Our greenhouse group grows tomatoes at many sites and can't find enough people to take off the lower leaves.
Our own automation team will build a self-driving deleafing robot, 50 a year, that finds these leaves and cuts them at the stem.

1. It drives on the concrete main path and on the two heating pipes in each row, and changes from one to the other by itself. The pipes are 51 mm across, 550 mm between centres and level. They start with their tops 51 mm above the concrete, where a bend joins them.
2. Parked, it is at most 2,200 mm long, 1,000 mm wide and 2,000 mm high. It weighs at most 500 kg.
3. It turns into a row from a path 3 m wide, climbs 5 percent on concrete, and does 0.7 m/s there and 0.3 m/s on the pipes.
4. It works on both sides of the row, on leaf stalks 1.3 to 1.8 m above the floor, with stems up to 0.6 m from the row's middle.
5. Stalks are 5 to 10 mm thick and take up to 60 N to cut. Leaves weigh up to 0.5 kg and may pull with 30 N.
6. The stub is at most 5 mm long, and the main stem stays unhurt.
7. The knife is disinfected between cuts.
8. It works an eight-hour night without outside power, at up to 35 °C in damp air, with sap and dust about.
9. People can stop it from either end, and it stops for anyone ahead. They will push it at elbow height with up to 400 N. With no power left, one person can roll it out of the row.
10. We build farm machinery in small batches. We can't have hardened production moulds made, and two fitters with a hoist assemble each robot.

# The design

## What the row asks for

The worst cases are 500 kg on four wheels, 30 N of pull plus a 5 N leaf at a fully extended cutter, and 400 N on a handhold. An uneven floor can double a wheel's share of 1,226 N. Stalks at 1.8 m with stems 0.6 m away set the reach.

| Question | Option that loses | Option taken |
|---|---|---|
| Path to pipe | Wheels that lower: they must lift 4.9 kN | Fixed rollers level with the pipe tops |
| Reach | Elbow arm, two 400 mm links: at 500 mm reach the elbow stands 312 mm off the line, in the crop | A sliding wand with a head 49 mm across |
| Lift | Self-locking screw, 4 mm lead: 3,000 rev/min at 200 mm/s | Ball screw, 10 mm lead: 1,200 rev/min, with brakes |
| Cut | Shears placed by camera: an aiming error becomes stub | Rollers pull the stalk in until the stem meets a stop |

## Two floors, one ride height

Tyres are 200 mm across. At the driven end, a roller of 200 − 2 × 51 = 98 mm on the same axle is level with the pipe tops, so the robot rolls straight on. At the other end the tyres steer, so the same rollers have axles of their own, 200 mm further in. Flanges stand outside the pipes, where they miss the bend.

Two wheels drive at one end and two steer at the other, 1,220 mm away. Steering by ±90° lets the robot pivot about the middle of its driven axle. The nose sweeps 1.57 m and the tail 0.49 m, so it needs 2.1 m of path.

At the shoulder beside its bearing, the 30 mm axle sees 1,226 N × 126 mm = 154 N m, or 58 MPa. Doubled, and with a notch factor of about 2.1 at the 1 mm fillet, that is 245 MPa. Whether the turning axle endures this isn't shown: its fatigue strength, with the 42CrMo4's temper and the bearing's press fit, has to be worked out before release.

## A wand that enters along its own line

A central column yaws, lifts 400 mm and tilts the arm from level to upright. The wand slides 360 mm and rolls, so the blade comes to either side of a stalk.

At full lift and a 35° slope, the jaw is 1.8 m up and 70 + 712 cos 35° + 60 sin 35° = 688 mm from the column's axis. Level, it reaches 782 mm.

The wand is a 34 mm tube with a 1.5 mm wall. With 544 mm free, 35 N gives 19 N m, 16 MPa and about 1.3 mm of bend.

## Eleven drives against their loads

Moving masses are estimates, to be weighed: 50 kg on the lift, 3 kg on the slide, and 5 kg m² about the column.

| Axis | Needs | Rated (peak) | Drive and bearings |
|---|---|---|---|
| Travel, each | 500 kg × 9.81 × (5% slope + 2% rolling) × 0.1 m / 2 = 17 N m | 40 (100) | 40:1 hollow gearbox, two 6206 |
| Steering, each | 1,226 N × 0.7 × 0.04 m = 34 N m of tyre scrub; 69 N m at a doubled wheel load, within the peak | 40 (80) | 50:1 and 3:1, crossed rollers |
| Yaw | 5 kg m² to 120°/s in 0.25 s: 42 N m | 50 (130) | 20:1 and 140:30, crossed rollers |
| Lift | 490 + 5 + 30 = 525 N | 1,000 (2,500) | 3:2 belt, 16 mm screw, two rails |
| Pitch | 35 × 0.712 + 3 × 9.81 × 0.36 = 36 N m | 40 (90) | 100:1 strain wave, far bearing |
| Slide | 3.5 × 9.81 + 30 = 64 N | 160 (400) | 12 mm ball screw, rail, nose bush |
| Roll | 30 × 0.022 = 0.7 N m | 3 (6) | 25:1 and 2:1, two 6808 |
| Rollers | 30 × 0.0105 = 0.3 N m | 1.5 (2.2) | 50:1, gears, 5 mm shafts |
| Blade | 60 N | 150 (200) | Screw actuator |

The pitch figure leaves out any imbalance of the retracted arm, which must be measured.

A ball screw runs back under load, and a belt can break. So the lift has one brake in the motor and one on the screw. The latter's 2 N m holds about 1,250 N.

## Cutting at the stem, not near it

Two soft rollers, each with a flat, open to 15 mm and close to 3 mm. They draw the stalk through a notch until the stem rests on skids. The blade runs under those skids, whose outer face is 4 mm from the cheek, so a stem that lies on them keeps a stub of at most 4 mm. The slanted edge drives the stalk under a hook, which takes the cutting force. UV-C lamps light both faces of the blade after each cut.

## What fifty a year allows

| Pieces | Material | Process and what it asks |
|---|---|---|
| Deck, beams, posts | S235 | Laser-cut or sawn, welded; yaw seat milled after welding |
| Axles, pipe rollers, steel gears | 42CrMo4, C45 | Turned, keyed or hobbed, zinc plated |
| Plates of lift and arm | 6061-T6 | Cut or milled; pilots and dowels set the pitch axis |
| Tub, arm sides, cross bar | 5052-H32 | Laser-cut and folded |
| Hand hoops | 304 box tube | Mitred and welded |
| Large covers | ABS | Vacuum formed: draft, round edges, routed openings |
| Arch, brackets, sensor holders | PA12 | Printed from powder, hollow where large |
| Blade, cheeks, grip rollers | 420, 304, NBR | Laser-cut and ground; rubber moulded on steel cores |

Moulded covers would need the tools that we can't have. Formed ones need only simple forms. The skirt is split in four, so that it goes on from the sides, round the column.

## Power and cables that turn with the arm

A 48 V, 105 Ah battery stores 5.0 kWh. The drives from the wheels to the slide take 48 V; computer, sensors, roll motor and cutter take 24 V. Switchgear sits under a gasketed cover, and the computer is sealed in itself.

Cables rise through the hollow yaw bearing with 1.2 m to twist in. An energy chain of 150 mm radius follows the lift, and one of 50 mm follows the slide. A slip ring feeds the rolling cutter.

The main bought units are the motors, guides, ball screws, bearings, tyres, battery, cameras and safety controller.

## Building and servicing

1. Weld, mill and coat the chassis.
2. Bolt on the four axles, built on the bench with thread-locking adhesive on their end screws, then the steering.
3. Fit the yaw bearing, column and lift.
4. Dowel the side plates, hang the finished arm between them, then add shields, arch and tub.
5. Add battery, panel and cables, then covers and hoops.
6. Zero the axes and test the stop circuit.

Blade, cheeks and rollers come off at the wand's tip. Each hood comes off with two screws.

## Check against the brief

| Target | Verdict |
|---|---|
| Path and pipes | Fits by size; changeover to be tested |
| Size | Met without the side scanners: about 1,910 × 900 × 1,790 mm, cutter tip included; they have 1,000 − 900 = 100 mm of width left |
| Mass 500 kg | Met: 420 kg calculated |
| 3 m path, 5% slope | Slope met: 17 of 40 N m. The turn takes 2.1 m; whether the side scanners' fields fit in the other 0.9 m is to be tested |
| 0.7 and 0.3 m/s | Met: 0.79 and 0.38 m/s at 75 rev/min |
| Reach 0.6 m at 1.3 to 1.8 m | Met: 782 to 688 mm |
| Stalks, 60 N cut, 30 N pull | Size and cut met: rollers that close to 3 and open to 15 mm take 5 to 10 mm, and the cut needs 60 of 150 N. Pull to be tested: pitch needs 36 of its 40 N m before any imbalance |
| Stub 5 mm, stem unhurt | 4 mm if the stem lies on the skids; both to be tested |
| Disinfected knife | Dose to be tested |
| Eight hours | To be tested: the battery allows 630 W on average; the 1,500 W estimated for full load would empty it in 3.4 hours. The average over a night's work has to be worked out first; above 630 W, the battery must grow |
| Heat, damp, sap | To be tested; the temperature under the switchgear's sealed cover at 35 °C outside must be calculated |
| Stops, person ahead | Missed beside the nose while it pivots: the places, fields and wiring of side scanners have to be worked out. Buttons and scanners at both ends are to be tested |
| 400 N push | To be tested: 200 N × 707 mm gives 52 MPa in each leg, but the foot plates and their screws aren't proven, and need their own sums before release |
| Rolled out by hand | Missed: the brakes latch open, and on a 5% slope, 500 kg × 9.81 × 5% = 245 N, less a rolling drag that may be small, could then run it away. The release must close when let go, with a lever at the hoops whose linkage has to be worked out; the force to roll it is to be tested |
| No hard moulds | Met: the covers' forms and a small press mould for the grip rollers need no hardening |
| Two fitters | Battery is 55 kg; assembly to be tried |

I accept these weak spots, save where a change is named:

- The arm's long tail must be lifted 200 mm before it yaws, and 370 mm before steep slopes.
- At the driven end, tyre and roller share an axle, so one slips while both touch.
- The lamps don't reach the grip rollers. Whether sap on them infects the next plant stays open; if tests show that it does, the rollers need disinfecting too.
- No sensor watches the robot's sides. Arm torque is therefore allowed only on the pipes, with both noses clear. But on the path the pivoting nose can crush someone beside it, so safety scanners must watch both sides whenever it turns there, and stop the wheels; they may cost some width. The model below still lacks these scanners and the self-closing brake release, and no robot may leave the workshop without both.
- Axle-end washers bridge a 1 mm gap, so their screws take only light tightening. They keep the wheels on, so thread-locking adhesive secures all eight.
- Leaves per hour depend on the vision and are unproven.

design.py (build123d, millimetres) builds the pieces and their assembly, and ends with product, the parts list, where each made piece names the folder of its shop programs. Its other words: bodies: what moves as one, the first standing still; joins: how the copies of a body hold; joints: a tree, each at 0 in the pose drawn; stops: copies that meet at the end of a range; couples: gears, screws, belts and cables; rolls: how it runs on the floor; cables: drawn only; order: each copy with the way it comes from, and how far; show: about six seconds of the product at work; along: threaded on before the wire is fixed; yearly: how many are made in a year; spec: the ratings, loads, sizes and flows of such a product; drives: what moves each axis; tools: tool points with their payload. Part 1 of 7:

FILE: design.py
"""Greenhouse tomato deleafing robot: a pipe-rail vehicle with a turning column, a lift, and a tilting, sliding, rolling cutter wand."""

import functools
import itertools
import math
from collections import namedtuple

from build123d import *


def polar(radius, angle, centre=(0, 0)):
    return (centre[0] + radius * math.cos(math.radians(angle)), centre[1] + radius * math.sin(math.radians(angle)))


def circle_of(diameter, count, start=0, centre=(0, 0)):
    return [polar(diameter / 2, start + 360 * k / count, centre) for k in range(count)]


def four(x, y, centre=(0, 0)):
    return [(centre[0] + a * x, centre[1] + b * y) for a in (-1, 1) for b in (-1, 1)]


# ---- Ranges of the turning axes; the pitch is the wand's slope
STEER_RANGE, YAW_RANGE, PITCH_RANGE, ROLL_RANGE = (-90, 90), (-180, 180), (0, 90), (-90, 270)  # the blade comes to either side of the stalk

# ---- Covers in general
WALL = 4  # formed ABS and printed nylon
BOND = 0.1  # glue line
POCKET_PLAY = 0.4  # a side, round a bought unit in a printed pocket
SEAM = 2  # gap between two covers
SLEEVE_HOLES, SLEEVE_FLANGE = {5: 7.5, 6: 9, 8: 12}, 1  # for the steel sleeves on which screws in plastic bear
PILOT = 3.7  # for 4.8 mm screws in plastic

# ---- Skirt. Outlines are (x, y, corner radius) of the quarter at +x, -y; it is formed in four quarters
SKIRT_PLAN = [(-90, -898, 60), (225, -904, 300), (441, -862, 62), (445, -620, 900), (441, -420, 70), (356, -270, 90), (372, 110, 60), (-90, 110, 60)]
SKIRT_FOOT_Z, SKIRT_SHOULDER_Z, SKIRT_TOP_Z = 30, 226, 266
SKIRT_DRAFT, SKIRT_BEVEL, SKIRT_EDGE = 3, 40, 24
SKIRT_HEM = [(-930, 94), (-850, 94), (-700, 64), (-440, 54), (-330, 97), (20, 104)]  # lower edge: y, z
SKIRT_NOSE_CUT = [(122, 40), (128, 97), (196, 290), (196, 380)]  # round the chin: x, z
SKIRT_OPENING = [(196, -930, 0), (196, -820, 10), (240, -700, 10), (240, -578, 10), (180, -578, 10), (180, -522, 10), (124, -522, 10), (124, -462, 10), (-20, -462, 0)]
SKIRT_BORE = 262  # radius round the turntable
HUMP_PLAN = [(-70, -235, 30), (312, -195, 45), (326, 90, 30), (-70, 90, 30)]
HUMP_LEANS, HUMP_TOP_Z = [55, 24, 5, 5], 280
COLLAR_PLAN = [(-70, -885, 30), (205, -876, 35), (262, -760, 200), (292, -630, 90), (292, -535, 50), (232, -436, 50), (-70, -398, 30)]
COLLAR_LEANS = [3, 34, 34, 24, 22, 24, 5]
COLLAR_ROOF = [(-940, 312), (-640, 352), (-300, 352)]  # y, z
COLLAR_TOP_Z, COLLAR_FOOT_Z, COLLAR_EDGE = 352, 220, 12
COLLAR_POSTS = [(202, -548), (148, -490)]
SKIRT_POST, CORNER_POST = (282, -164), (352, -775)

# ---- End housing: half outlines from the nose to the back, at heights z
HOUSING_RADII = [330, 120, 110, 340, 150, 50, 500]
HOUSING_PLANS = [
    (70, [(0, -900), (110, -884), (180, -845), (212, -745), (218, -590), (190, -480), (0, -445)]),
    (380, [(0, -960), (126, -931), (206, -881), (240, -750), (246, -585), (212, -465), (0, -432)]),
    (600, [(0, -954), (128, -926), (212, -878), (250, -750), (260, -578), (220, -460), (0, -427)]),
    (900, [(0, -880), (110, -858), (165, -822), (190, -735), (195, -595), (175, -492), (0, -458)]),
]
HOOD_PLANS = [
    (410, [(0, -966), (128, -937), (217, -887), (270, -750), (280, -575), (238, -448), (0, -412)]),
    (620, [(0, -953), (126, -925), (208, -877), (250, -750), (258, -578), (218, -461), (0, -428)]),
    (900, [(0, -930), (116, -904), (182, -858), (196, -740), (198, -595), (178, -490), (0, -456)]),
]
CROWN_AXIS = (-452, 128)  # y, z of the axis about which the hood's top is swept
CROWN = [(0, 730, 900), (140, 718, 90), (300, 602, 0)]  # x, radius, blend
HOOD_EDGE = 28
NOSE_Y = -885  # chin, bezel and the hood's nose lie ahead of this
CHIN_X, CHIN_Z, BEZEL_Z, HOOD_Z, HOOD_BACK_Z = 185, 97, 382, 440, 772
HOOD_SEAM = [(NOSE_Y, 400, 0), (NOSE_Y, 585, 130), (-760, 668, 700), (-620, 735, 500), (-515, HOOD_BACK_Z, 60), (-380, HOOD_BACK_Z, 0)]  # y, z, radius
HOOD_NOTCH = [(-82, 430), (-62, 454), (62, 454), (82, 430)]  # over the middle window: x, z
SHELL_HEM = [(-900, 325), (-640, 365), (-380, 365)]  # y, z
STRIP_WIDTH, STRIP_END_Y, STRIP_Z, STRIP_PROUD = 16, -765, 446, 4.5
BUTTON_TILT, BUTTON_DISH, BUTTON_PITCH, DISH_DEPTH = 33.5, (190, 110), 54, 16  # the dish lies square to the hood's crown
BEZEL_LAP, BEZEL_INSET, BEZEL_TOP_Z, BEZEL_PLAY = 26, WALL + 0.2, 458, 0.5
SENSOR_HUB, SENSOR_HUB_AT = (24, 44, 18), (71, 418, -4 - BOND)
BEZEL_WINDOW, BEZEL_SIDE_WINDOW, BEZEL_SIDE_X, BEZEL_BACK = (112, 36, 420), (52, 24, 412), 112, -900  # width, height, z
SENSOR_LEDGE = 6  # the rim behind each sensor, on which it is bonded
HOOD_SCREW_X, HOOD_SCREW_Z = 45, 790
LAMP_HOLE, LAMP_D = (-875, 520), 5  # y, z
SERVICE_D, SERVICE_HOLE = 22.5, (150, 480)  # x, z of the isolator and the charge socket, well under the arm's tail
VENT_AT, VENT_D, VENT_PITCH, VENT_RINGS, DUCT_L = (62, 680), 9, 11, 3, 22  # in the wall that faces the column

# ---- Hoop: box tube through these corners, mitred and welded in place of bends
HOOP_SECTION = (30, 42, 2, 7)  # across, along the vehicle, wall, corner radius
HOOP_FOOT, HOOP_KINK = (268, -588, 364), (286, -563, 588)
HOOP_LEAN = 21
HOOP_SHOULDER, HOOP_TOP = (246, 372), (125, 517)  # x, and the distance from the kink up the leaning plane
HOOP_FOOT_T = 12
HOOP_FOOT_PLAN = [(246, -615, 4), (287, -615, 8), (287, -535, 8), (240, -500, 20), (160, -474, 8), (132, -474, 8), (132, -506, 8), (186, -526, 8), (186, -582, 8), (246, -582, 6)]

# ---- Column cover, tub, shields
COLUMN_R, COLUMN_OFFSET, COLUMN_FLAT, COLUMN_TOP_FLAT = 320, 20, 281, 238
COLUMN_Z, COLUMN_KINK_Z, COLUMN_TOP_Z, COLUMN_EDGE = 288, 572, 688, 14
TUB_X, TUB_Y, TUB_T, TUB_BEND = 178, 213, 3, 9
TUB_Z, TUB_RIM_Z, TUB_SIDE_Z, TUB_RETURN_X = 284, 980, 1040, 112
TUB_SLEEVE_Z, TUB_SEAM, TUB_GAP = 760, 1, 4  # all that passes the column's lid is a closed, smooth sleeve, too close to it for a finger
TUB_NOTCH, TUB_NOTCH_R = [(190, TUB_RIM_Z), (82, 918)], 60  # y, z
EDGE_TRIM = (10, 14, 4)  # the rounded lip along that notch: width, height, and how far it stands over the sheet
TUB_SLOT = (90, 545)  # half width and floor of the slot for the arm's tail, a finger's room to each side
TUB_SCREWS = [*[(136, z) for z in (310, 620, 930)], *[(28, z) for z in (310, 470, 670)]]  # x, z; countersunk
SHIELD_Y, SHIELD_DEPTH, SHIELD_DRAFT, SHIELD_EDGE = 214, 56, 5, 18
SHIELD_PLAN = [(104, 748, 28), (102, 1130, 60), (126, 1172, 60), (126, 1292, 120), (40, 1376, 200), (-60, 1388, 400), (-176, 1412, 26), (-176, 1335, 100), (-138, 1270, 200), (-104, 990, 1200), (-36, 762, 40)]  # x, z
SHIELD_BLOCKS = [(-20, 1290), (50, 1240), (-62, 1130)]
SHIELD_CABLE_X = -50
RIM_SCREWS, RIM_SCREW_OUT = [(0, 795), (1, 1151)], 26  # in the shields' front wall: side of the outline and z; how far from the rim
RIM_LUG, RIM_LUG_SCREW, RIM_LUG_FLOOR = (20, 14, 38), 14, 4  # depth, width and height; its screw, behind the wall and above the plate

# ---- Arch and camera pod. Sections are (z, y inside, y outside, x at the back, x at the front); two legs and a crown
ARCH_FOOT, ARCH_KNEE = (1396, 200, 268, -96, -10), (1624, 124, 188, -38, 50)
ARCH_CROWN = [(189, 1624, 0), (112, 1786, 75), (0, 1786, 0)]  # y, z
ARCH_HOLLOW = [(123, 1624, 0), (76, 1726, 22), (0, 1726, 0)]
ARCH_TOP_X, ARCH_EDGE = (-32, 30), 7
ARCH_SCREWS = [(-78, 1368), (-28, 1368), (-53, 1340)]  # x, z
ARCH_WALL = 3
POD_ROWS = [(1606, 138, -44, 62), (1660, 136, -40, 64), (1722, 116, -26, 48)]  # z, width, back, front
MAST_CAMERA = (110, 30, 30, 4, 80)
POD_EDGE, POD_PIVOT, POD_BOSS_Y, POD_LID_T, POD_WALL = 16, (6, 1642), 100, 4, 3
POD_BEVEL_X, POD_TILT, POD_LENS_D, POD_LENS_UP = 36, 40, 16, 17  # the camera looks through the bevel under the pod's front, so far below level
POD_PANEL = (76, 52, 1674, 1)  # width, height, z and depth of the sunk field in its front
POD_TONGUE, POD_TONGUE_PLAY, POD_SCREWS = (7, 2), 0.5, four(23, 62, (2, 0))
CROSS_BAR = (-98, 56, 1320, 1404, 3)  # front x, depth, lower z, upper z, sheet

# ---- Standard parts
PITCH = {2: 0.4, 2.5: 0.45, 3: 0.5, 4: 0.7, 5: 0.8, 6: 1, 8: 1.25, 10: 1.5}
CAP_HEAD = {2: 3.8, 2.5: 4.5, 3: 5.5, 4: 7, 5: 8.5, 6: 10, 8: 13, 10: 16}  # ISO 4762
CLEAR = {2: 2.2, 2.5: 2.7, 3: 3.4, 4: 4.5, 5: 5.5, 6: 6.6, 8: 9, 10: 11}
BEARINGS = {6206: (30, 62, 16), 6201: (12, 32, 10), 6000: (10, 26, 8), 6807: (35, 47, 7), 6808: (40, 52, 7), 608: (8, 22, 7), 606: (6, 17, 6), 684: (4, 9, 4)}  # all sealed on both sides (2RS) and greased for life
FLOATING = (6206, 6000, 606)  # pressed on their shafts, and free in their bores; the others are pressed into their bores and slide on their shafts
SEATS = {size: (outside + (0.01 if size in FLOATING else -0.02 if outside > 10 else -0.01), width) for size, (_, outside, width) in BEARINGS.items()}  # H7 or N7
LEAD_IN, FLAT = 0.5, 0.5  # chamfers, flats under set screws
EDGE_BREAK = 0.3  # brushed on to the cut edges that a hand meets
SHAFT_PRESS, SMALL_SHAFT_PRESS = 0.01, 0.007  # oversize under pressed inner rings, from 10 mm and below
SHAFT_SLIDE, PILOT_PLAY, PILOT_DEPTH = 0.005, 0.05, 2  # undersize under sliding inner rings; play of the pilots that centre gears, rings and motors
Chain = namedtuple("Chain", "width height side floor radius leg end")  # an energy chain: outside sizes, walls, bend radius, fixed leg with the axis at 0, and length of an end link
CHAIN_PLAY = 0.5  # at its joints

# ---- Chassis
DECK_Z, DECK_T = 165, 15
DECK_TOP = DECK_Z + DECK_T
DECK_PLAN = [(150, 860, 30), (195, 815, 20), (380, 815, 25), (380, 735, 25), (235, 735, 30), (235, 300, 60), (304, 200, 50)]  # one quarter
DECK_WAYS = [(-36, -510), (36, -510), (0, 470)]  # cable holes
DECK_WAY_D = 60
BEAM, BEAM_X, BEAM_Y = (60, 80, 5, 8), 100, (-800, 540)  # width, height, wall, radius
POST_D = 25
TRAY, TRAY_SCREW_Y = (240, -790, 530, 2), (-740, -330, 80, 490)  # under the beams: width, y from and to, sheet
CLAMP, CLAMP_SCREW_X = (70, 16, 18), 28  # length, width and height of the cable clamps
CLAMP_GROOVES = {"Lift": (-16, 14), "Mast": (0, 13), "Mast camera": (11.5, 6), "Arm camera": (19.5, 6)}  # x, and the cable's diameter
DECK_CLAMP_Y, UPRIGHT_CLAMP_Z = -345, 690
PIPE_SENSOR, PIPE_SENSOR_AT, PIPE_SENSOR_SCREW = (30, 40, 18, 4), (275, 775), 24  # body and its height, barrel, flange; they look down on the pipes

# ---- Running gear. Heating pipes of 51 mm at a gauge of 550 mm
WHEEL_D, WHEEL_W, WHEEL_HUB, WHEEL_X, AXLE_Y = 200, 50, 60, 356, 610  # the tyres pass 30 outside the pipes
AXLE_Z = WHEEL_D / 2
IDLE_Y = -410
BLOCK_X, BLOCK_L, BLOCK_W, BLOCK_BORE, BLOCK_SCREWS = 150, 80, 80, 56, (28, 26)
AXLE_D, AXLE_COLLAR, AXLE_COLLAR_L, AXLE_WASHER_T = 30, 38, 45, 4
BEARING_FILLET, ROLLER_FILLET = 1, 2  # at the collar's two shoulders; the first is what a 6206 clears
PIPE_D = 51
PIPE_ROLLER_D = WHEEL_D - 2 * PIPE_D  # a steel tread, level with the top of a heating pipe that lies on the floor
PIPE_FLANGE_D, PIPE_TREAD = 142, (235, 295)  # the flanges stand outside the pipes and pass the bend that joins them
PIPE_ROLLER_CUP, PIPE_ROLLER_HUB = 84, 57
KEY = (8, 7, 45, 4)  # DIN 6885: width, height, length, depth in the shaft
ROLLER_AT = BLOCK_L + AXLE_COLLAR_L
WHEEL_AT = WHEEL_X - WHEEL_HUB / 2 - BLOCK_X
PIPE_ROLLER_L = WHEEL_AT - ROLLER_AT
GEARBOX, GEARBOX_BOLT, GEARBOX_BORE, TRAVEL_SERVO = 80, 32, 25, (60, 175, 45)  # the motor's flange, length and driver
RELEASE_AT, RELEASE_YOKE, RELEASE_HANDLE = 160, (12, 4), (110, 40, 8, 22)  # along the motor; width and thickness; length, angle, rod and knob
KEYS_AT = (-GEARBOX / 2, ROLLER_AT + PIPE_ROLLER_L / 2, WHEEL_AT + WHEEL_HUB / 2)

# ---- Steering
MODULE, PINION_TEETH, STEER_TEETH, YAW_TEETH = 2, 30, 90, 140
KINGPIN_X, GEAR_Z, STEER_GEAR_T, STEER_RECESS = 320, 208, 16, 93
PINION_BORE, PINION_W, PINION_HUB, PINION_L, PINION_KEY, PINION_KEYWAY = 12, 17, 28, 28, 4, 1.8
STEER_RING = (55, 120, 15, 65, 105, 8, 5)  # bore, outside, width, inner and outer bolt circles, holes, thread
STEER_RING_Z = GEAR_Z + STEER_GEAR_T - PILOT_DEPTH
SPACER_D, SPACER_PILOT, SPACER_PILOT_L = 77, 50, 6
FORK_T, FORK_W, FORK_SCREW_Y, WHEEL_PIN_D = 12, 64, 14, 20
BRIDGE_Z, BRIDGE_T, BRIDGE_W, BRIDGE_BEAM, BRIDGE_BEAM_L = 240, 12, 96, (80, 60, 6, 10), 320
BRIDGE_SCREWS = four(130, 22) + four(45, 22)
STEER_SERVO_X = KINGPIN_X - MODULE * (STEER_TEETH + PINION_TEETH) / 2
STEER_SERVO = (42, 26, 34, 4, 42)  # gearhead, pilot, bolt circle, thread, shaft length

# ---- Yaw
YAW_RING = (115, 240, 28, 139, 217, 12, 8)
YAW_GEAR_T, YAW_GEAR_BORE, YAW_HUB_D, YAW_BORE, TABLE_BORE, YAW_SPIGOT_L = 15, 190, 160, 104, 112, 4
YAW_RING_Z = DECK_TOP - PILOT_DEPTH
YAW_HUB_Z = YAW_RING_Z + YAW_RING[2]
YAW_GEAR_Z = YAW_HUB_Z - PILOT_DEPTH
TABLE_Z, TABLE_T, TABLE_D = 250, 10, 500
TABLE_TOP = TABLE_Z + TABLE_T
YAW_SERVO, YAW_SERVO_ANGLE = (60, 40, 52, 5, 50), 65
YAW_SERVO_R = MODULE * (YAW_TEETH + PINION_TEETH) / 2
COLUMN_SCREW_R, COLUMN_SCREW_ANGLE = 255, 32  # about the cover's axis, where a key from above passes the arm

# ---- Lift
LIFT_STROKE = 400
UPRIGHT_W, UPRIGHT_Y, UPRIGHT_TOP, UPRIGHT_SCREWS = 70, (130, 170), 955, (24, 10)
LIFT_RAIL = (20, 17.5, 660, 60, 5, 8.5)  # width, height, length, hole pitch, screw, counterbore depth
LIFT_BLOCK = (44, 77.5, 30, 4.6, 36, 32, 5, 8)  # width, length, top, gap, hole pitches along and across, thread, its depth
LIFT_RAIL_Z, LIFT_BLOCKS_Z = 620, (345, 505)
PLATE_Y, PLATE_Z, PLATE_T = 200, 290, 10
BLOCK_SINK, BAR_SINK = (9.5, 5.2), (15, 4.6)  # counterbores that keep the screws' heads under the tub
SCREW_X, LIFT_SCREW = 133, (16, 520, 12, 36, 10, 15, 10, 44)  # diameter, thread, journal and its length, drive end and its length, far journal and its length
LIFT_LEAD, LIFT_NUT = 10, (28, 47, 48, 10, 40, 38, 5)  # body and its length, flange and its thickness, flats, bolt circle, thread
SCREW_Z = TABLE_TOP + 2 * BEARINGS[6201][2]
SCREW_HOUSING = (70, 10, 44, 25, 57)  # flange and its thickness, body and its height, bolt circle
BAR_Z, BAR_W, BAR_H, BAR_SCREW = 330, 50, 40, 12
DOWEL, DOWEL_UP, DOWEL_IN = (6, 20), 12, 12  # ISO 2338; above the bar's middle, and how deep in it: they hold the two side plates in line
TIE_Z, TIE_T, TIE_SCREW_X = 800, 20, 22
TIE_PLAN = [(-35, -130), (35, -130), (160, -70, 20), (160, 70, 20), (35, 130), (-35, 130)]
BUFFER, BUFFER_FOOT, BUFFER_TOP = (25, 30, 6), (100, 205), (135, 52)
PULLEY_Z, BELT_PITCH, BELT_W, PULLEY_TEETH = 226, 5, 9, (20, 30)
BELT_SPAN, BELT_ANGLE, BELT_TAKE_UP, NUT_PLATE = 114.7, 239, 10, (60, 38, 6)  # centres of a 355 mm belt; the motor's slots; side, bore and thickness
SCREW_KEY, MOTOR_KEY = (3, 3, 12, 1.8), (5, 5, 16, 3)  # DIN 6885: width, height, length, depth in the shaft
SCREW_KEYS_AT = (-LIFT_SCREW[3] - LIFT_SCREW[5] / 2, TIE_Z + TIE_T + 12 - SCREW_Z)
LIFT_BRAKE, BRAKE_BOLTS = (76, 32, 50, 22), (66, 3, 60)  # case and its height, rotor and its height
SERVO_60 = (60, 50, 70, 5, 14, 30, 165)  # flange, pilot, bolt circle, thread, shaft and its length, body
PLATE_PLAN = [(158, PLATE_Z, 5), (158, 972, 10), (120, 1036, 10), (100, 1044, 10), (100, 1130, 60), (124, 1172, 60), (124, 1291, 118), (39, 1374, 100), (-10, 1381, 4), (-10, 1396, 3), (-100, 1396), (-172, 1408, 20), (-172, 1335, 100), (-136, 1270, 100), (-126, 1180, 100), (-158, 1090, 60), (-158, PLATE_Z, 5)]
PLATE_WAY, PLATE_WAY_D = (-76, 1020), 35  # cable hole into the near shield
LIFT_CHAIN, CHAIN_X, CHAIN_BEND_Z = Chain(50, 25, 6, 3.5, 150, 205, 28), -76, 435  # it hangs behind the uprights; its radius is 11.5 diameters of the mast cable
CHAIN_SUPPORT = (-105, 634, 730, 5)  # x of its back edge, z from and to, thickness
CHAIN_CLAMP_X, SUPPORT_CLAMP_Z, PLATE_CLAMP_Z = -68, 715, 515
CROSS_SCREWS = [(-134, 1345), (-134, 1379)]
DRIVER_BOX = (-20, 98, 1096, 1204, 80)  # x from and to, z from and to, depth
DRIVER_BOX_SCREWS, DRIVER_SCREWS = [(-10, 1192), (88, 1108)], [(41, 1109), (41, 1191)]
DRIVER, DRIVER_AT, DRIVER_WINDOW = (106, 62, 58), (41, 1150), (100, 58, 8)  # its sockets look through a window in the side plate
DRIVER_PLUGS = {"mast": (10, 1150, 26, 62), "pitch": (44, 1135, 21, 48), "reach": (76, 1135, 18, 46), "slider": (44, 1166, 15, 36), "strobe": (76, 1166, 12, 36)}  # x, z, diameter, length; the first three are angled

# ---- Arm: u runs along the wand from the pitch axis, v across, w up
PITCH_AXIS, PITCH_ANGLE = (70, 1045), 24  # x, z; the wand's slope when parked
WAND_W, WAND_D, WAND_WALL, WAND_END, TIP = -60, 34, 1.5, 275, 390
ARM_TAIL, ARM_NOSE, ARM_V, ARM_FLOOR, SIDE_T = -510, 108, 57, -99, 3
SPINE_W, SPINE_T, NOSE_T, CHEEK_T = 40, 10, 12, 10
SIDE_SCREWS, CHEEK_SCREWS = [*[(u, 45) for u in (-480, -350, -220, -90)], (102, -80)], [(-60, 45), (60, 45), (102, -15), (102, -45)]  # u, w
TAIL_CAP, TAIL_SCREW_SEAT = (24, 22, 8), 8  # depth, and its radii seen from the side and from behind
CHEEK_PLAN = [(-72, 56, 8), (-72, -20, 40), (-20, -62, 40), (112, -62, 8), (112, 56, 8)]
PITCH_DRIVE, PITCH_FLANGE, PITCH_BOLTS, PITCH_MOUNT, PITCH_BORE = 90, 74, 62, 56, 25
PITCH_PILOT, PITCH_PILOT_L = 42, 3  # bored in both side plates, for the drive's spigot and the trunnion
TRUNNION_D, TRUNNION_FLANGE, TRUNNION_FLOAT = 40, (70, 52, 8), 0.5  # the flange's diameter, flats and thickness; the bearing slides on its journal
BEARING_CAP, CAP_SCREWS = (44, 68, 3), circle_of(58, 3, 90)  # bore, which the cheek's shoulder has too, outside and thickness
CAMERA_BAR = (150, 22, 72, 228, 20)  # u, w, diameter, length, end radius
CAMERA, CAMERA_BASE, CAMERA_BAR_SCREWS = (180, 30, 44), 140, [(-44, -4), (44, -4)]
STROBE_BOX = [(8, 50), (14, 104, 8), (96, 126, 10), (122, 112, 6), (122, 60), (110, 60), (110, 50)]  # u, w
STROBE_V, STROBE, STROBE_W, STROBE_SCREWS = 55, (76, 32, 60), 88, four(32, 46, (54, 0))
BUSH_D, BUSH_FLANGE, BUSH_BOLTS, BUSH_L = 42, 64, 55, 60
# Extension
REACH_STROKE, REACH_LEAD = 360, 10
CARRIAGE_U, CARRIAGE_L, CARRIAGE_V, CARRIAGE_W = -354, 50, (-34, 54), (-93, 19)
REACH_RAIL, REACH_RAIL_U = (15, 10, 440, 40, 3, 4.5), -148
REACH_BLOCK = (32, 58.8, 16, 4, 25, 25, 3, 4)
SADDLE_T, SADDLE_SCREWS = 5, (15, 24)
REACH_SCREW, REACH_SCREW_U = (12, 465, 8, 24, 6, 12, 6, 6), -369
REACH_NUT = (24, 32, 40, 8, 30, 32, 4)
THRUST_L, THRUST_V, THRUST_SCREW_V = 18, 17, 10
REACH_MOTOR_U, REACH_PLATE_T, REACH_PLATE_V, REACH_PLATE_SCREW_V = -429, 8, 23, 14
SERVO_40 = (40, 30, 46, 4, 8, 22, 100)
COUPLING_U, COUPLING = -419, (20, 24)
BUMPER, BUMPERS = (15, 15, 4), [(-24, 4), (24, 4)]  # v, w; the carriage meets them end on
SLIDER_HUB, SLIDER_HUB_W, SLIDER_HUB_SCREWS = (40, 60, 18), -65, [(-12, 24), (12, 24)]  # on the carriage's side, where the moving cable ends
SLIDER_PLUGS = {"chain": (-1, -67.5, 15, 40), "slip ring": (-1, -88, 10, 30), "roll": (1, -42, 10, 22)}  # end of the hub, w, diameter and length: one M12, two M8
SLIDER_CHAIN, LOOP_D, LOOP_U, LOOP_V = Chain(16, 15, 3, 2, 50, 215, 22), 6, -420, -46  # that cable, the middle of its bend, and its lane; the radius is 8.3 diameters
SLIDER_WEB, SLIDER_SHELF, SLIDER_SHELF_U = 3, 4, -505  # the tray that carries the chain's lower run
ARM_WAY, STROBE_WAY, STROBE_WAY_D = (-42, CAMERA_BAR[1]), (38, -46), 12  # cable holes in the nose plate and, for an M8 plug, in the spine
CAMERA_PLUG, CAMERA_WAY_D = (15, 45), 18  # M12 Ethernet plug, and the holes that it passes
# Roll and cutter drive
ROLL_TEETH, ROLL_ANGLE, ROLL_GEAR_U, ROLL_GEAR_W = (64, 32), 41, -366, 8
ROLL_MOTOR = (28, 76, 12, 22, 3, 6, 23)  # diameter, length, pilot, bolt circle, thread, shaft and its length
SPINDLE_FLOOR, SPINDLE_END, CLIP_W, WAND_SCREW_U = -356, -292, 1.5, -297
GRIP_MODULE, GRIP_TEETH, GRIP_PINION_TEETH, GRIP_PINION_ANGLE, GRIP_GEAR_U = 0.8, 30, 20, 195, -380
GRIP_B, GRIP_TIMING = GRIP_MODULE * GRIP_TEETH / 2, 90 / GRIP_TEETH  # with the set screw a quarter pitch off a tooth, two equal gears hold the flats face to face
GRIP_SHAFTS, GRIP_MOTOR_AT = [(0, GRIP_B), (0, -GRIP_B)], polar(GRIP_MODULE * (GRIP_TEETH + GRIP_PINION_TEETH) / 2, GRIP_PINION_ANGLE, (0, GRIP_B))
GRIP_MOTOR, BLADE_DRIVE_L, GRIP_MOTOR_FLAT = (22, 66, 10, 17, 2, 4, 24), 110, 13  # beyond its flat and the pinion, the shaft runs in a bearing in the spindle
LAMP_WAY, LAMP_WAY_D, WIRE_D, WIRE_IN, WIRE_OUT = (-14, -7), 4.5, 2.4, (-13, -4), (8.7, 6.5)  # the lamps' lead through cage, spindle and head, where it is potted
CAGE_U, CAGE_T, CAGE_D, CAGE_POSTS = -386, 4, 64, (52, 3, 0)
RING_POST_L, RING_PLATE = 120, (14, 60, 3)  # behind both motors; bore, outside and thickness
SLIP_RING, SLIP_RING_SCREWS = (30, 5, 11), circle_of(22, 2, 90)  # diameter, and the lengths of rotor and stator
TORQUE_ARM, TORQUE_ARM_UP = 8, 9  # its width, and how far above the wand's axis it lies
GRIP_SHAFT_D, GRIP_FLAT_L, END_PLAY = 5, 10, 0.3
ROD_AT, ROD_D, ROD_U, ROD_WAY = (11, 0), 5, -378, 6.5
GUIDE_U, GUIDE_T, GUIDE_STEM, GUIDE_PEGS, GUIDE_PEG_D = -50, 12, 8, [(-5, 0), (3, 0)], 3.1
SHAFT_BUSH, SHAFT_SEAL, SHAFT_WAY = (5, 7, 10), (1.2, 1.6), 5.6  # bore, outside, length; the O-ring's cord and its groove's width
SEAL_LEAD_ANGLE, ROD_NOSE_D = 15, 4.4  # lead-ins to ISO 3601-2; the push rod's nose passes the fitted O-ring's bore of 4.6
HEAD_SPIGOT, HEAD_COLLAR, HEAD_D, HEAD_T, HEAD_TAPER_END = 14, (38, 6), 49, 22, 330
WAND_SEAT = (32, HEAD_SPIGOT + 1)  # reamed in the tube's mouth
SPIGOT_SCREWS, SPIGOT_SCREW_U, TUBE_HOLE = (60, 180, 300), WAND_END - HEAD_SPIGOT / 2, 3.1  # angles round the wand
# Jaw, for stalks to 12 mm. Places are (across, ahead of the notch's root)
JAW_L, JAW_BACK, JAW_W, JAW_T, JAW_MOUTH, JAW_WINDOW = 38, -27, 22, 1.5, 13, (8, -3)
JAW_ROOT = TIP - JAW_L
GRIP_D, GRIP_FLAT, GRIP_L, GRIP_CONE, CORE_D, CORE_JOURNAL = 21, 4.5, 24, 2, 7, 4.5  # the rollers open to 15 and close to 3
JAW_GAP, JAW_THROAT = GRIP_B - GRIP_FLAT, GRIP_L + CORE_JOURNAL
JAW_NOTCH = [(JAW_GAP, JAW_THROAT, 3), (4.5, 16, 0.5), (JAW_GAP, 14, 1), (JAW_GAP, 7.5, 4), (1, 0, 2), (-JAW_GAP, 10, 4), (-JAW_GAP, JAW_THROAT, 3)]  # the blade drives the stalk under the hook
HEAD_SCREWS, JAW_END_SCREW = [(side * x, y) for side in (-1, 1) for x, y in ((17, -6), (16, -23))], (18.5, 28)
HEAD_POCKET, HEAD_DRAIN = (9, -2.5, 4, 5.5), (5.5, -66)  # half width, front, depth and corner radius; diameter and place
BLADE_STROKE, BLADE_T, BLADE_SIDES, BLADE_POINT, BLADE_SLANT, BLADE_BEVEL = 36, 1.5, (-9.5, 10), -0.2, 40, 22
BLADE_TANG, BLADE_SHOULDER, BLADE_SCREWS, ROD_END = (4, -68), -30, [(0, -64), (0, -58)], -54
SKID_T, GUARD, GUARD_WALL = 4, (12, -1.5, 7.3), 1.5  # the stem rests on the skids, clear of the blade; half width, front and height of the guard's hump
UV_LAMP, UV_LAMP_AT = (20, 4, 1.4), (0, -12.5)

# ---- Battery, and the control panel with its sealed cover
BATTERY, BATTERY_Y, BATTERY_SCREWS = (340, 280, 420), 680, (40, 153)
BATTERY_PLUGS, BATTERY_PLUG_Y, BATTERY_PLUG_H = {"charge": -60, "data": -10, "plus": 30, "minus": 60}, -100, 18
ISOLATOR_BODY, ISOLATOR_STUDS = (58, 56), 13
PANEL_Y, PANEL_W, PANEL_H, PANEL_T, PANEL_FOOT, PANEL_SCREW = -700, 440, 490, 5, 70, (207, -745)
COVER, COVER_AT, COVER_WALL, COVER_DRAFT, COVER_EDGE = (392, 408, 128, 20), (0, 262), 3, 3, 12  # width, height, depth and corner radius
COVER_FLANGE, COVER_SCREWS = 24, [*four(212, 190), *four(212, 63), *four(150, 220), (0, -220), (0, 220)]
COVER_SEAL, COVER_GAP = (3, 8, 3), 2  # foam strip: how far outside the wall, width and thickness; the sleeves let it be squeezed by a third
ENTRY_T, ENTRY_MARGIN, ENTRY_RIM = 15, 16, 12  # split frames on the panel's back, over windows that pass the plugs
HUB_OUTLETS = {"left steering": 9, "left travel": 12, "Lift": 14, "Mast": 13, "right travel": 12, "right steering": 9}  # the hybrid cables' diameters
HUB_AT, FUSE_AT, OUTLET_PITCH, ENTRY_H = (-78, 205), (112, 205), 32, 96
OUTLET_X = {name: OUTLET_PITCH * (k - 2.5) for k, name in enumerate(HUB_OUTLETS)}
ENTRIES = {  # the cables that each one grips, as (x, height, diameter)
    "Drive entry": {name: (HUB_AT[0] + OUTLET_X[name], ENTRY_H, d) for name, d in HUB_OUTLETS.items()} | {"bus": (HUB_AT[0] - OUTLET_PITCH, ENTRY_H, 6)},
    "Battery entry": {"plus": (FUSE_AT[0] + 10, ENTRY_H, 11), "minus": (FUSE_AT[0] + 40, ENTRY_H, 11)},
    "Signal entry": {"far stop": (-45, 430, 5), "near stop": (-25, 430, 5), "router link": (-45, 410, 5), "far nose": (-25, 410, 5), "near nose": (-5, 410, 5), "router supply": (-45, 390, 4), "computer supply": (-5, 390, 6)},
}
BREATHER = (-5, 430, 12)  # a membrane plug in the signal entry
FAN = (80, 25, 76, 71.5)  # side, depth, bore and hole pitch
FAN_SCREWS = four(FAN[3] / 2, FAN[3] / 2)
UNIT_FLANGE, PLUG_H = 3.5, 8
UNITS = {  # on the panel: places (x, height), width, length, depth (negative: on its back), and the plugs on its front as (x, y, diameter)
    "Computer": ([(0, 260)], 240, 200, -76, {name: (30 * k - 90, -82, 14) for k, name in enumerate(("fan", "router", "bus", "supply", "arm camera", "mast camera", "battery"))}),
    "Router": ([(-140, 420)], 84, 74, -26, {"supply": (-25, -22, 10), "safety": (-25, 10, 14), "computer": (25, 10, 14)}),
    "Main fuse": ([FUSE_AT], 130, 70, 40, {"plus": (10, -20, 20), "minus": (40, -20, 20), "drives": (10, 20, 20), "return": (-45, 20, 20), "converter": (45, 20, 16)}),
    "Contactor": ([(-25, 305), (-117, 305)], 60, 76, 66, {"upper": (0, 22, 20), "lower": (0, -22, 20), "coil": (-20, 0, 12), "tap": (20, 0, 12)}),
    "Converter": ([(125, 420)], 100, 70, 40, {"in": (32, -15, 16), "out": (0, 15, 16)}),
    "Safety controller": ([(-130, 406)], 90, 100, 62, {name: (20 * (k % 4) - 30, 32 * (k // 4 - 1), 12) for k, name in enumerate(
        ("coil 2", "coil 1", "torque off", "brakes", "near nose", "far nose", "router", "supply", "near stop", "far stop"))}),
    "Drive hub": ([HUB_AT], 200, 80, 50, {"plus": (-85, 22, 20), "bus": (-OUTLET_PITCH, 22, 14), "torque off": (-6, 22, 12), "brakes": (14, 22, 12), "minus": (48, 22, 20), "resistor": (86, 22, 14),
                                        **{name: (x, -20, 22) for name, x in OUTLET_X.items()}}),
    "Brake resistor": ([(68, 142)], 60, 30, 26, {"lead": (-10, 0, 10)}),
}
TERMINALS = {"Supply": (-55, 34), "Precharge": (-22, 34), "Safety": (12, 34), "Computer": (36, 34), "Router": (56, 34)}  # five unlike plugs, so that none fits another's place
BOARD, BOARD_AT, BOARD_STANDOFF = (150, 100, 1.6), (112, 305), 10
BOARD_SCREWS = [(x, y) for x in (-69, 0, 69) for y in (-44, 44)]
BOARD_POSTS = [(BOARD_AT[0] + x, BOARD_AT[1] + y) for x, y in BOARD_SCREWS]


# ======== Shapes that several pieces share

LOW = (Align.CENTER, Align.CENTER, Align.MIN)
HIGH = (Align.CENTER, Align.CENTER, Align.MAX)
once = functools.cache


def outline(corners, inset=0):
    """A closed outline through corners (x, y) or (x, y, radius), moved in by inset."""
    turn = lambda a, b, c: (Vector(*b[:2]) - Vector(*a[:2])).get_signed_angle(Vector(*c[:2]) - Vector(*b[:2]), Vector(0, 0, 1))
    turns = [turn(corners[k - 1], c, corners[(k + 1) % len(corners)]) for k, c in enumerate(corners)]
    if sum(turns) < 0:
        return outline(corners[::-1], inset)
    points = [Vector(*p) for p in moved_in(corners, [inset] * len(corners))] if inset else [Vector(*c[:2]) for c in corners]
    rounds = []
    for k, (corner, point, angle) in enumerate(zip(corners, points, turns)):
        radius = max(corner[2] - inset * math.copysign(1, angle), 0) if len(corner) > 2 and corner[2] else 0
        reach = radius * math.tan(math.radians(abs(angle) / 2))
        back, on = (points[k - 1] - point).normalized(), (points[(k + 1) % len(points)] - point).normalized()
        rounds.append((point + back * reach, point + on * reach, -math.copysign(radius, angle)))
    with BuildSketch() as sketch:
        with BuildLine():
            for (start, end, radius), following in zip(rounds, rounds[1:] + rounds[:1]):
                if radius:
                    RadiusArc(start, end, radius)
                Line(end, following[0])
        make_face()
    return sketch.sketch


def prism(sketch, plane, start, end):
    with BuildPart() as body:
        with BuildSketch(plane.offset(start)):
            add(sketch)
        extrude(amount=end - start, dir=plane.z_dir)
    return body.part


def block(x, y, z):
    return Solid.make_box(x[1] - x[0], y[1] - y[0], z[1] - z[0], Plane((x[0], y[0], z[0])))


def other_hand(piece, plane=Plane.YZ):
    with BuildPart() as mirrored:
        add(piece)
        mirror(about=plane, mode=Mode.REPLACE)
    return mirrored.part


def moved_in(corners, insets):
    """The corners of a counter-clockwise outline, after each side has moved in by its own inset."""
    sides = []
    for a, b, inset in zip(corners, corners[1:] + corners[:1], insets):
        normal = Vector(a[1] - b[1], b[0] - a[0]).normalized()
        sides.append((normal, normal.dot(Vector(*a[:2])) + inset))
    return [((c * n.Y - d * m.Y) / m.cross(n).Z, (d * m.X - c * n.X) / m.cross(n).Z) for (m, c), (n, d) in zip(sides[-1:] + sides, sides)]


def leaning_body(corners, leans, top, foot, inset, above=0):
    """A boss with that outline at its top, each side leaning by its own angle; inset gives the room inside a wall."""
    plans = [[(*p, z) for p in moved_in(corners, [(z - top) * math.tan(math.radians(a)) + inset / math.cos(math.radians(a)) for a in leans])] for z in (foot, top + above)]
    with BuildPart() as body:
        loft([Face(Wire.make_polygon(plan)) for plan in plans], ruled=True)
        for low, high, corner in zip(*plans, corners):
            fillet(body.edges().sort_by(lambda e: (e @ 0.5 - (Vector(low) + Vector(high)) / 2).length)[0], corner[2] - inset)
    return body.part


def hollow(outer, inner):
    """The wall between two bodies that stand on one plane, open underneath."""
    floors = [body.faces().filter_by(GeomType.PLANE).sort_by(Axis.Z)[0] for body in (outer, inner)]
    rim = Face(floors[0].outer_wire(), [floors[1].outer_wire()])
    return Solid(Shell([rim, *(outer.faces() - [floors[0]]), *(inner.faces() - [floors[1]])])).fix()


def square_to(body, start, direction):
    """The plane that touches a curved cover where a line from outside meets it."""
    point, normal = min(body.find_intersection_points(Axis(start, direction)), key=lambda hit: (hit[0] - Vector(*start)).length)
    return Plane(point, z_dir=normal)


def smooth_ring(half, z, inset):
    """One closed curve through a half outline with its corners rounded, and through its mirror image."""
    corners = [(*p, r) for p, r in zip(half, HOUSING_RADII)]
    with BuildSketch() as plan:
        add(outline(corners + [(-x, y, r) for x, y, r in corners[-2:0:-1]], inset))
        split(bisect_by=Plane.YZ)
    right = Wire(plan.edges().filter_by(lambda e: (e @ 0.5).X > 0.01))
    points = [right @ (k / 28) + Vector(0, 0, z) for k in range(29)]
    points = points if points[0].Y > points[-1].Y else points[::-1]
    points += [Vector(-p.X, p.Y, z) for p in points[-2:0:-1]]
    return Wire([Edge.make_spline(points, periodic=True, parameters=list(range(57)))])


def turned(profile):
    """A solid of revolution about z, from corners (diameter, z) or (diameter, z, fillet)."""
    corners = [(d / 2, *rest) for d, *rest in profile]
    with BuildPart() as body:
        with BuildSketch(Plane.XZ):
            if any(len(corner) > 2 for corner in corners):
                add(outline(corners))
            else:
                Polygon(*corners, align=None)
        revolve(axis=Axis.Z)
    return body.part


def ring(bore, outside, z0, z1, edge=0):
    if not edge:
        return [(bore, z0), (outside, z0), (outside, z1), (bore, z1)]
    inside = [(bore + 2 * edge, z1), (bore, z1 - edge), (bore, z0 + edge), (bore + 2 * edge, z0)] if bore else [(0, z1), (0, z0)]
    return [(outside - 2 * edge, z0), (outside, z0 + edge), (outside, z1 - edge), (outside - 2 * edge, z1), *inside]


class TappedHole(BasePartObject):
    """A blind thread of that depth, with the tap drill's hole beyond it."""

    def __init__(self, d, depth):
        core, end = d - PITCH[d], -depth - 3 * PITCH[d]
        super().__init__(turned([(0, 0), (d, 0), (d, -depth), (core, -depth), (core, end), (0, end)]), mode=Mode.SUBTRACT)


class Seat(BasePartObject):
    """A flat-bottomed bore with a lead-in."""

    def __init__(self, d, depth):
        super().__init__(turned([(0, 0), (d + 2 * LEAD_IN, 0), (d, -LEAD_IN), (d, -depth), (0, -depth)]), mode=Mode.SUBTRACT)


class SunkHole(BasePartObject):
    """For a countersunk screw of ISO 10642, its head that far under the face."""

    def __init__(self, d, depth, under=0):
        head = 2.24 * d + 2 * under
        super().__init__(turned([(0, 0), (head, 0), (CLEAR[d], (CLEAR[d] - head) / 2), (CLEAR[d], -depth), (0, -depth)]), mode=Mode.SUBTRACT)


def facing(point, way):
    return Plane(point, z_dir=way).location


def at_height(points, z, way=1):
    return [Location((*p, z), (0 if way > 0 else 180, 0, 0)) for p in points]


def gear_outline(module, teeth):
    """Involute teeth of 20 degrees with a backlash of 0.06 modules; one tooth points along +x."""
    pitch, base = module * teeth / 2, module * teeth / 2 * math.cos(math.radians(20))
    root, tip = pitch - 1.25 * module, pitch + module
    involute = lambda r: math.tan(math.acos(min(base / r, 1))) - math.acos(min(base / r, 1))
    half = lambda r: math.degrees((math.pi / 2 - 0.06) / teeth + involute(pitch) - involute(r))
    low = root + 0.3 * module
    radii, foot = (low, pitch, tip), half(low) + math.degrees(0.25 * module / root)
    edges = []
    for k in range(teeth):
        a = 360 * k / teeth
        rising, falling = [polar(r, a - half(r)) for r in radii], [polar(r, a + half(r)) for r in radii[::-1]]
        edges += [Edge.make_line(polar(root, a - foot), rising[0]), Edge.make_three_point_arc(*rising), Edge.make_line(rising[2], falling[0]), Edge.make_three_point_arc(*falling)]
        edges += [Edge.make_line(falling[2], polar(root, a + foot)), Edge.make_line(polar(root, a + foot), polar(root, a + 360 / teeth - foot))]
    return Face(Wire(edges))


def tooth_gaps(module, teeth, z0, z1):
    return Solid.extrude(Face(Wire.make_circle(module * (teeth / 2 + 3)), [gear_outline(module, teeth).outer_wire()]).moved(Pos(0, 0, z0)), (0, 0, z1 - z0))


def meshed(teeth, turn, other_teeth, direction):
    """The turn at which a gear meshes with one that stands at that turn, seen from it in that direction."""
    return direction + 180 - (180 - teeth * (direction - turn)) / other_teeth


def link_screws(chain):
    """Along and across an energy chain's end link: side by side in a wide one, in line in a narrow one."""
    return [(chain.end / 2, side * chain.width / 5) for side in (-1, 1)] if chain.width > 30 else [(chain.end * k / 4, 0) for k in (1, 3)]


def box_tube(section, length):
    w, h, wall, r = section
    with BuildPart() as tube:
        with BuildSketch():
            RectangleRounded(w, h, r)
            RectangleRounded(w - 2 * wall, h - 2 * wall, r - wall, mode=Mode.SUBTRACT)
        extrude(amount=length)
    return tube.part


def brushed(blank, t):
    """A piece cut from sheet of that thickness, with the edges of its outline and openings broken on both faces."""
    is_cut = lambda face: face.area < t * face.outer_wire().length / 2 and sum(abs(edge.length - t) < 0.001 for edge in face.edges()) >= 2
    with BuildPart() as piece:
        add(blank)
        edges = [edge for face in piece.faces().filter_by(is_cut) for edge in face.edges()]
        chamfer([edge for edge in edges if edges.count(edge) == 1], EDGE_BREAK)
    return piece.part


def folded_u(width, height, t, radius):
    """The section of a channel: outside sizes, its back on y = 0."""
    with BuildSketch() as section:
        add(outline([(-width / 2, 0, radius + t), (width / 2, 0, radius + t), (width / 2, height), (-width / 2, height)]))
        add(outline([(t - width / 2, t, radius), (width / 2 - t, t, radius), (width / 2 - t, height), (t - width / 2, height)]), mode=Mode.SUBTRACT)
    return section.sketch


# ======== Skirt

@once
def skirt_body(inset=0):
    lean, rise = math.tan(math.radians(SKIRT_DRAFT)), SKIRT_TOP_Z - SKIRT_SHOULDER_Z
    shoulder, slope = (SKIRT_SHOULDER_Z - SKIRT_FOOT_Z) * lean, math.atan2(SKIRT_BEVEL, rise)
    down = inset * math.tan((slope - math.radians(SKIRT_DRAFT)) / 2)
    levels = [(SKIRT_FOOT_Z, inset), (SKIRT_SHOULDER_Z - down, shoulder + inset - down * lean), (SKIRT_TOP_Z - inset, shoulder + SKIRT_BEVEL + inset * math.tan(math.pi / 4 - slope / 2))]
    with BuildPart() as body:
        loft([Pos(0, 0, z) * outline(SKIRT_PLAN, step) for z, step in levels], ruled=True)
        level = body.edges().filter_by(lambda e: abs((e @ 0).Z - (e @ 1).Z) < 0.01 and (e @ 0).Z > SKIRT_FOOT_Z + 1)
        fillet(level, SKIRT_EDGE - inset)
    with BuildPart() as hump:
        add(leaning_body(HUMP_PLAN, HUMP_LEANS, HUMP_TOP_Z, COLLAR_FOOT_Z, inset, -inset))
        fillet(hump.edges().group_by(Axis.Z)[-1], COLLAR_EDGE - inset)
    with BuildPart() as collar:
        add(leaning_body(COLLAR_PLAN, COLLAR_LEANS, COLLAR_TOP_Z, COLLAR_FOOT_Z, inset, 5))
        (y0, z0), (y1, z1), (y2, z2) = COLLAR_ROOF
        add(prism(outline([(y0, z0), (y1, z1, 300), (y2, z2), (y2, 500), (y0, 500)], -inset), Plane.YZ, -200, 500), mode=Mode.SUBTRACT)
        fillet(collar.edges().filter_by(lambda e: min((e @ 0).Z, (e @ 1).Z) > z0 - 10), COLLAR_EDGE - inset)
    return body.part.fuse(hump.part, collar.part)


def skirt_trims():
    """What the router takes off, as (outline, plane, from, to)."""
    return [
        (outline([*SKIRT_OPENING, (-20, SKIRT_OPENING[0][1])]), Plane.XY, 300, 400),
        (Sketch([Face(Wire.make_circle(SKIRT_BORE))]), Plane.XY, 230, 400),
        (outline([*SKIRT_NOSE_CUT[:1], (*SKIRT_NOSE_CUT[1], 30), (*SKIRT_NOSE_CUT[2], 30), SKIRT_NOSE_CUT[3], (-20, 380), (-20, 40)]), Plane.XZ, 850, 940),
        (outline([SKIRT_HEM[0], *[(*p, 60) for p in SKIRT_HEM[1:-1]], SKIRT_HEM[-1], (20, 0), (-930, 0)]), Plane.YZ, -20, 460),
    ]


@once
def make_right_skirt():
    with BuildPart() as skirt:
        add(skirt_body())
        add(skirt_body(WALL), mode=Mode.SUBTRACT)
        add(block((SEAM / 2, 500), (-950, -SEAM / 2), (45, 400)), mode=Mode.INTERSECT)
        for trim in skirt_trims():
            add(prism(*trim), mode=Mode.SUBTRACT)
        with Locations(*[(*p, COLLAR_TOP_Z) for p in COLLAR_POSTS], (*SKIRT_POST, HUMP_TOP_Z), (*CORNER_POST, SKIRT_TOP_Z)):
            Hole(SLEEVE_HOLES[8] / 2, 10)
    return skirt.part


@once
def make_left_skirt():
    return other_hand(make_right_skirt())


# ======== End housings

@once
def housing_body(inset=0):
    return Solid.make_loft([smooth_ring(half, z, inset) for z, half in HOUSING_PLANS])


@once
def hood_walls(inset=0):
    return Solid.make_loft([smooth_ring(half, z, inset) for z, half in HOOD_PLANS])


@once
def hood_sky(inset=0):
    """All that lies above the hood's crown."""
    axis = Axis((0, *CROWN_AXIS), (1, 0, 0))
    corners = [(-x, r, blend) for x, r, blend in CROWN[:0:-1]] + CROWN
    with BuildLine() as crown:
        FilletPolyline(*[c[:2] for c in corners], radius=[c[2] for c in corners[1:-1]])
    line = crown.wire()
    points = [line @ (k / 30) + (line % (k / 30)).rotate(Axis.Z, -90) * inset for k in range(31)]
    with BuildPart() as sky:
        with BuildSketch(Plane(axis.position, x_dir=(1, 0, 0), z_dir=(0, *polar(1, 165)))):
            with BuildLine():
                Spline(*points)
                Polyline(points[-1], (points[-1].X, 1000), (points[0].X, 1000), points[0])
            make_face()
        revolve(axis=axis, revolution_arc=80)
    return sky.part


@once
def hood_body(inset=0):
    body = hood_walls(inset).cut(hood_sky(inset))
    return body.fillet(HOOD_EDGE - inset, body.faces().filter_by(GeomType.REVOLUTION)[0].edges())


def below_seam(inset=0):
    """The side view of all that lies behind and below the hood's seam."""
    return outline([*HOOD_SEAM[1:], (HOOD_SEAM[-1][0], 300), (NOSE_Y, 300)], inset)


def button_plane():
    """On the hood's crown, square to it."""
    y, z = polar(CROWN[0][1] - 3, 90 + BUTTON_TILT, CROWN_AXIS)
    return Plane((0, y, z), x_dir=(1, 0, 0), z_dir=(0, *polar(1, 90 + BUTTON_TILT)))


@once
def hood_screw_planes():
    return [square_to(hood_walls(), (x, 0, HOOD_SCREW_Z), (0, -1, 0)) for x in (-HOOD_SCREW_X, HOOD_SCREW_X)]


def hood_trims():
    with BuildSketch() as opening:
        with Locations((0, button_plane().origin.Y)):
            SlotOverall(BUTTON_DISH[0] - 26, 66)
    return [(below_seam(), Plane.YZ, -300, 300), (outline([HOOD_NOTCH[0], *[(*p, 10) for p in HOOD_NOTCH[1:3]], HOOD_NOTCH[3]]), Plane.XZ, 900, 1000), (opening.sketch, Plane.XY, 660, 800)]


@once
def make_hood():
    screws = hood_screw_planes()
    with BuildPart() as hood:
        add(hollow(hood_body(), hood_body(WALL)), clean=False)
        holes = [Solid.make_cylinder(2.75, 20, p.offset(-10)) for p in screws]
        add([block((-400, 400), (-1000, -300), (300, HOOD_Z)), *[prism(*trim) for trim in hood_trims()], *holes], mode=Mode.SUBTRACT, clean=False)
    return hood.part


@once
def housing_shell():
    return housing_body().cut(housing_body(WALL))


def shell_outline():
    with BuildSketch() as side:
        add(below_seam(SEAM))
        add(outline([SHELL_HEM[0], (*SHELL_HEM[1], 300), SHELL_HEM[2], (SHELL_HEM[2][0], 200), (SHELL_HEM[0][0], 200)]), mode=Mode.SUBTRACT)
    return side.sketch

@once
def make_plain_shell():
    lamp = lamp_plane(-1)
    with BuildPart() as shell:
        add(housing_shell())
        add(prism(shell_outline(), Plane.YZ, -300, -SEAM / 2), mode=Mode.INTERSECT)
        with Locations(lamp.location):
            Hole(LAMP_D / 2 + BOND, 10)  # for the light strip's lead
    return shell.part


def back_wall_plane(x, z):
    """On the housing's wall that faces the column, with y upward."""
    at = square_to(housing_body(), (x, 0, z), (0, -1, 0))
    return Plane(at.origin, x_dir=Vector(0, 0, 1).cross(at.z_dir), z_dir=at.z_dir)


@once
def service_plane():
    return back_wall_plane(*SERVICE_HOLE)


@once
def lamp_plane(side):
    return square_to(housing_body(), (side * 400, *LAMP_HOLE), (-side, 0, 0))


@once
def vent_plane():
    return back_wall_plane(*VENT_AT)


def vent_holes():
    span = range(-VENT_RINGS, VENT_RINGS + 1)
    return [polar(VENT_PITCH * b, 60, (VENT_PITCH * a, 0)) for a in span for b in span if abs(a + b) <= VENT_RINGS]


@once
def make_service_shell():
    at, vent = service_plane(), vent_plane()
    with BuildPart() as shell:
        add(other_hand(make_plain_shell()))
        with Locations(at.location):
            Hole(SERVICE_D / 2, 10)  # for a 22 mm panel device
        with Locations(*[vent.location * Pos(*p) for p in vent_holes()]):
            Hole(VENT_D / 2, 12)
    return shell.part


@once
def make_fan_duct():
    at, (side, _, bore, _) = vent_plane().offset(-DUCT_L), FAN
    with BuildPart() as duct:
        with BuildSketch(at):
            RectangleRounded(side + 4, side + 4, 6)
            Circle(bore / 2, mode=Mode.SUBTRACT)
        extrude(amount=DUCT_L)
        add(housing_body(WALL + BOND), mode=Mode.INTERSECT)
        with Locations(*[at.location * Pos(*p) for p in FAN_SCREWS]):
            Hole(1.6, 10)
    return duct.part


@once
def make_chin():
    with BuildPart() as chin:
        add(housing_shell())
        add(block((-CHIN_X, CHIN_X), (-1000, NOSE_Y), (CHIN_Z, BEZEL_Z)), mode=Mode.INTERSECT)
    return chin.part


@once
def right_light_strip():
    with BuildSketch() as band:
        add(below_seam(SEAM + 0.5))
        add(below_seam(SEAM + STRIP_WIDTH), mode=Mode.SUBTRACT)
        add(outline([(-950, STRIP_Z), (STRIP_END_Y, STRIP_Z), (STRIP_END_Y, 750), (-950, 750)]), mode=Mode.INTERSECT)
    with BuildPart() as strip:
        add(housing_body(-STRIP_PROUD))
        add(prism(band.sketch, Plane.YZ, 100, 300), mode=Mode.INTERSECT)
        add(housing_body(-BOND), mode=Mode.SUBTRACT)
    return strip.part


@once
def left_light_strip():
    return other_hand(right_light_strip())


def bezel_windows(play=0):
    with BuildSketch() as windows:
        for x, (w, h, z) in ((0, BEZEL_WINDOW), (-BEZEL_SIDE_X, BEZEL_SIDE_WINDOW), (BEZEL_SIDE_X, BEZEL_SIDE_WINDOW)):
            with Locations((x, z)):
                RectangleRounded(w + 2 * play, h + 2 * play, h / 3 + play)
    return windows.sketch


@once
def sensor_screw_planes():
    return [square_to(housing_body(BEZEL_INSET), (side * SENSOR_HUB_AT[0], -1100, SENSOR_HUB_AT[1]), (0, 1, 0)) for side in (-1, 1)]


@once
def make_bezel():
    """Lies behind the chin and both shells, and laps them."""
    screws = sensor_screw_planes()
    with BuildPart() as bezel:
        add(housing_body(BEZEL_INSET).cut(housing_body(BEZEL_INSET + WALL)))
        add(block((-300, 300), (-1000, NOSE_Y + BEZEL_LAP), (BEZEL_Z - BEZEL_LAP, BEZEL_TOP_Z)), mode=Mode.INTERSECT)
        add(prism(bezel_windows(BEZEL_PLAY), Plane.XZ, -NOSE_Y, 1000), mode=Mode.SUBTRACT)
        with Locations(*[p.location for p in screws]):
            Hole(1.7, 8)
    return bezel.part


@once
def make_sensor_holder():
    screws = sensor_screw_planes()
    with BuildPart() as holder:
        add(block((-160, 160), (BEZEL_BACK - 18, BEZEL_BACK + 4), (BEZEL_Z + 12, HOOD_Z + 2)))
        add(housing_body(BEZEL_INSET + WALL + 1), mode=Mode.INTERSECT)
        add(prism(bezel_windows(POCKET_PLAY - BOND), Plane.XZ, -BEZEL_BACK - BOND, 1000), mode=Mode.SUBTRACT)
        add(prism(bezel_windows(-SENSOR_LEDGE), Plane.XZ, -NOSE_Y, 1000), mode=Mode.SUBTRACT)
        with Locations(*[p.offset(-WALL - 0.05).location for p in screws]):
            Cylinder(5, 24, align=HIGH)
            Hole(1.1, 12)
    return holder.part
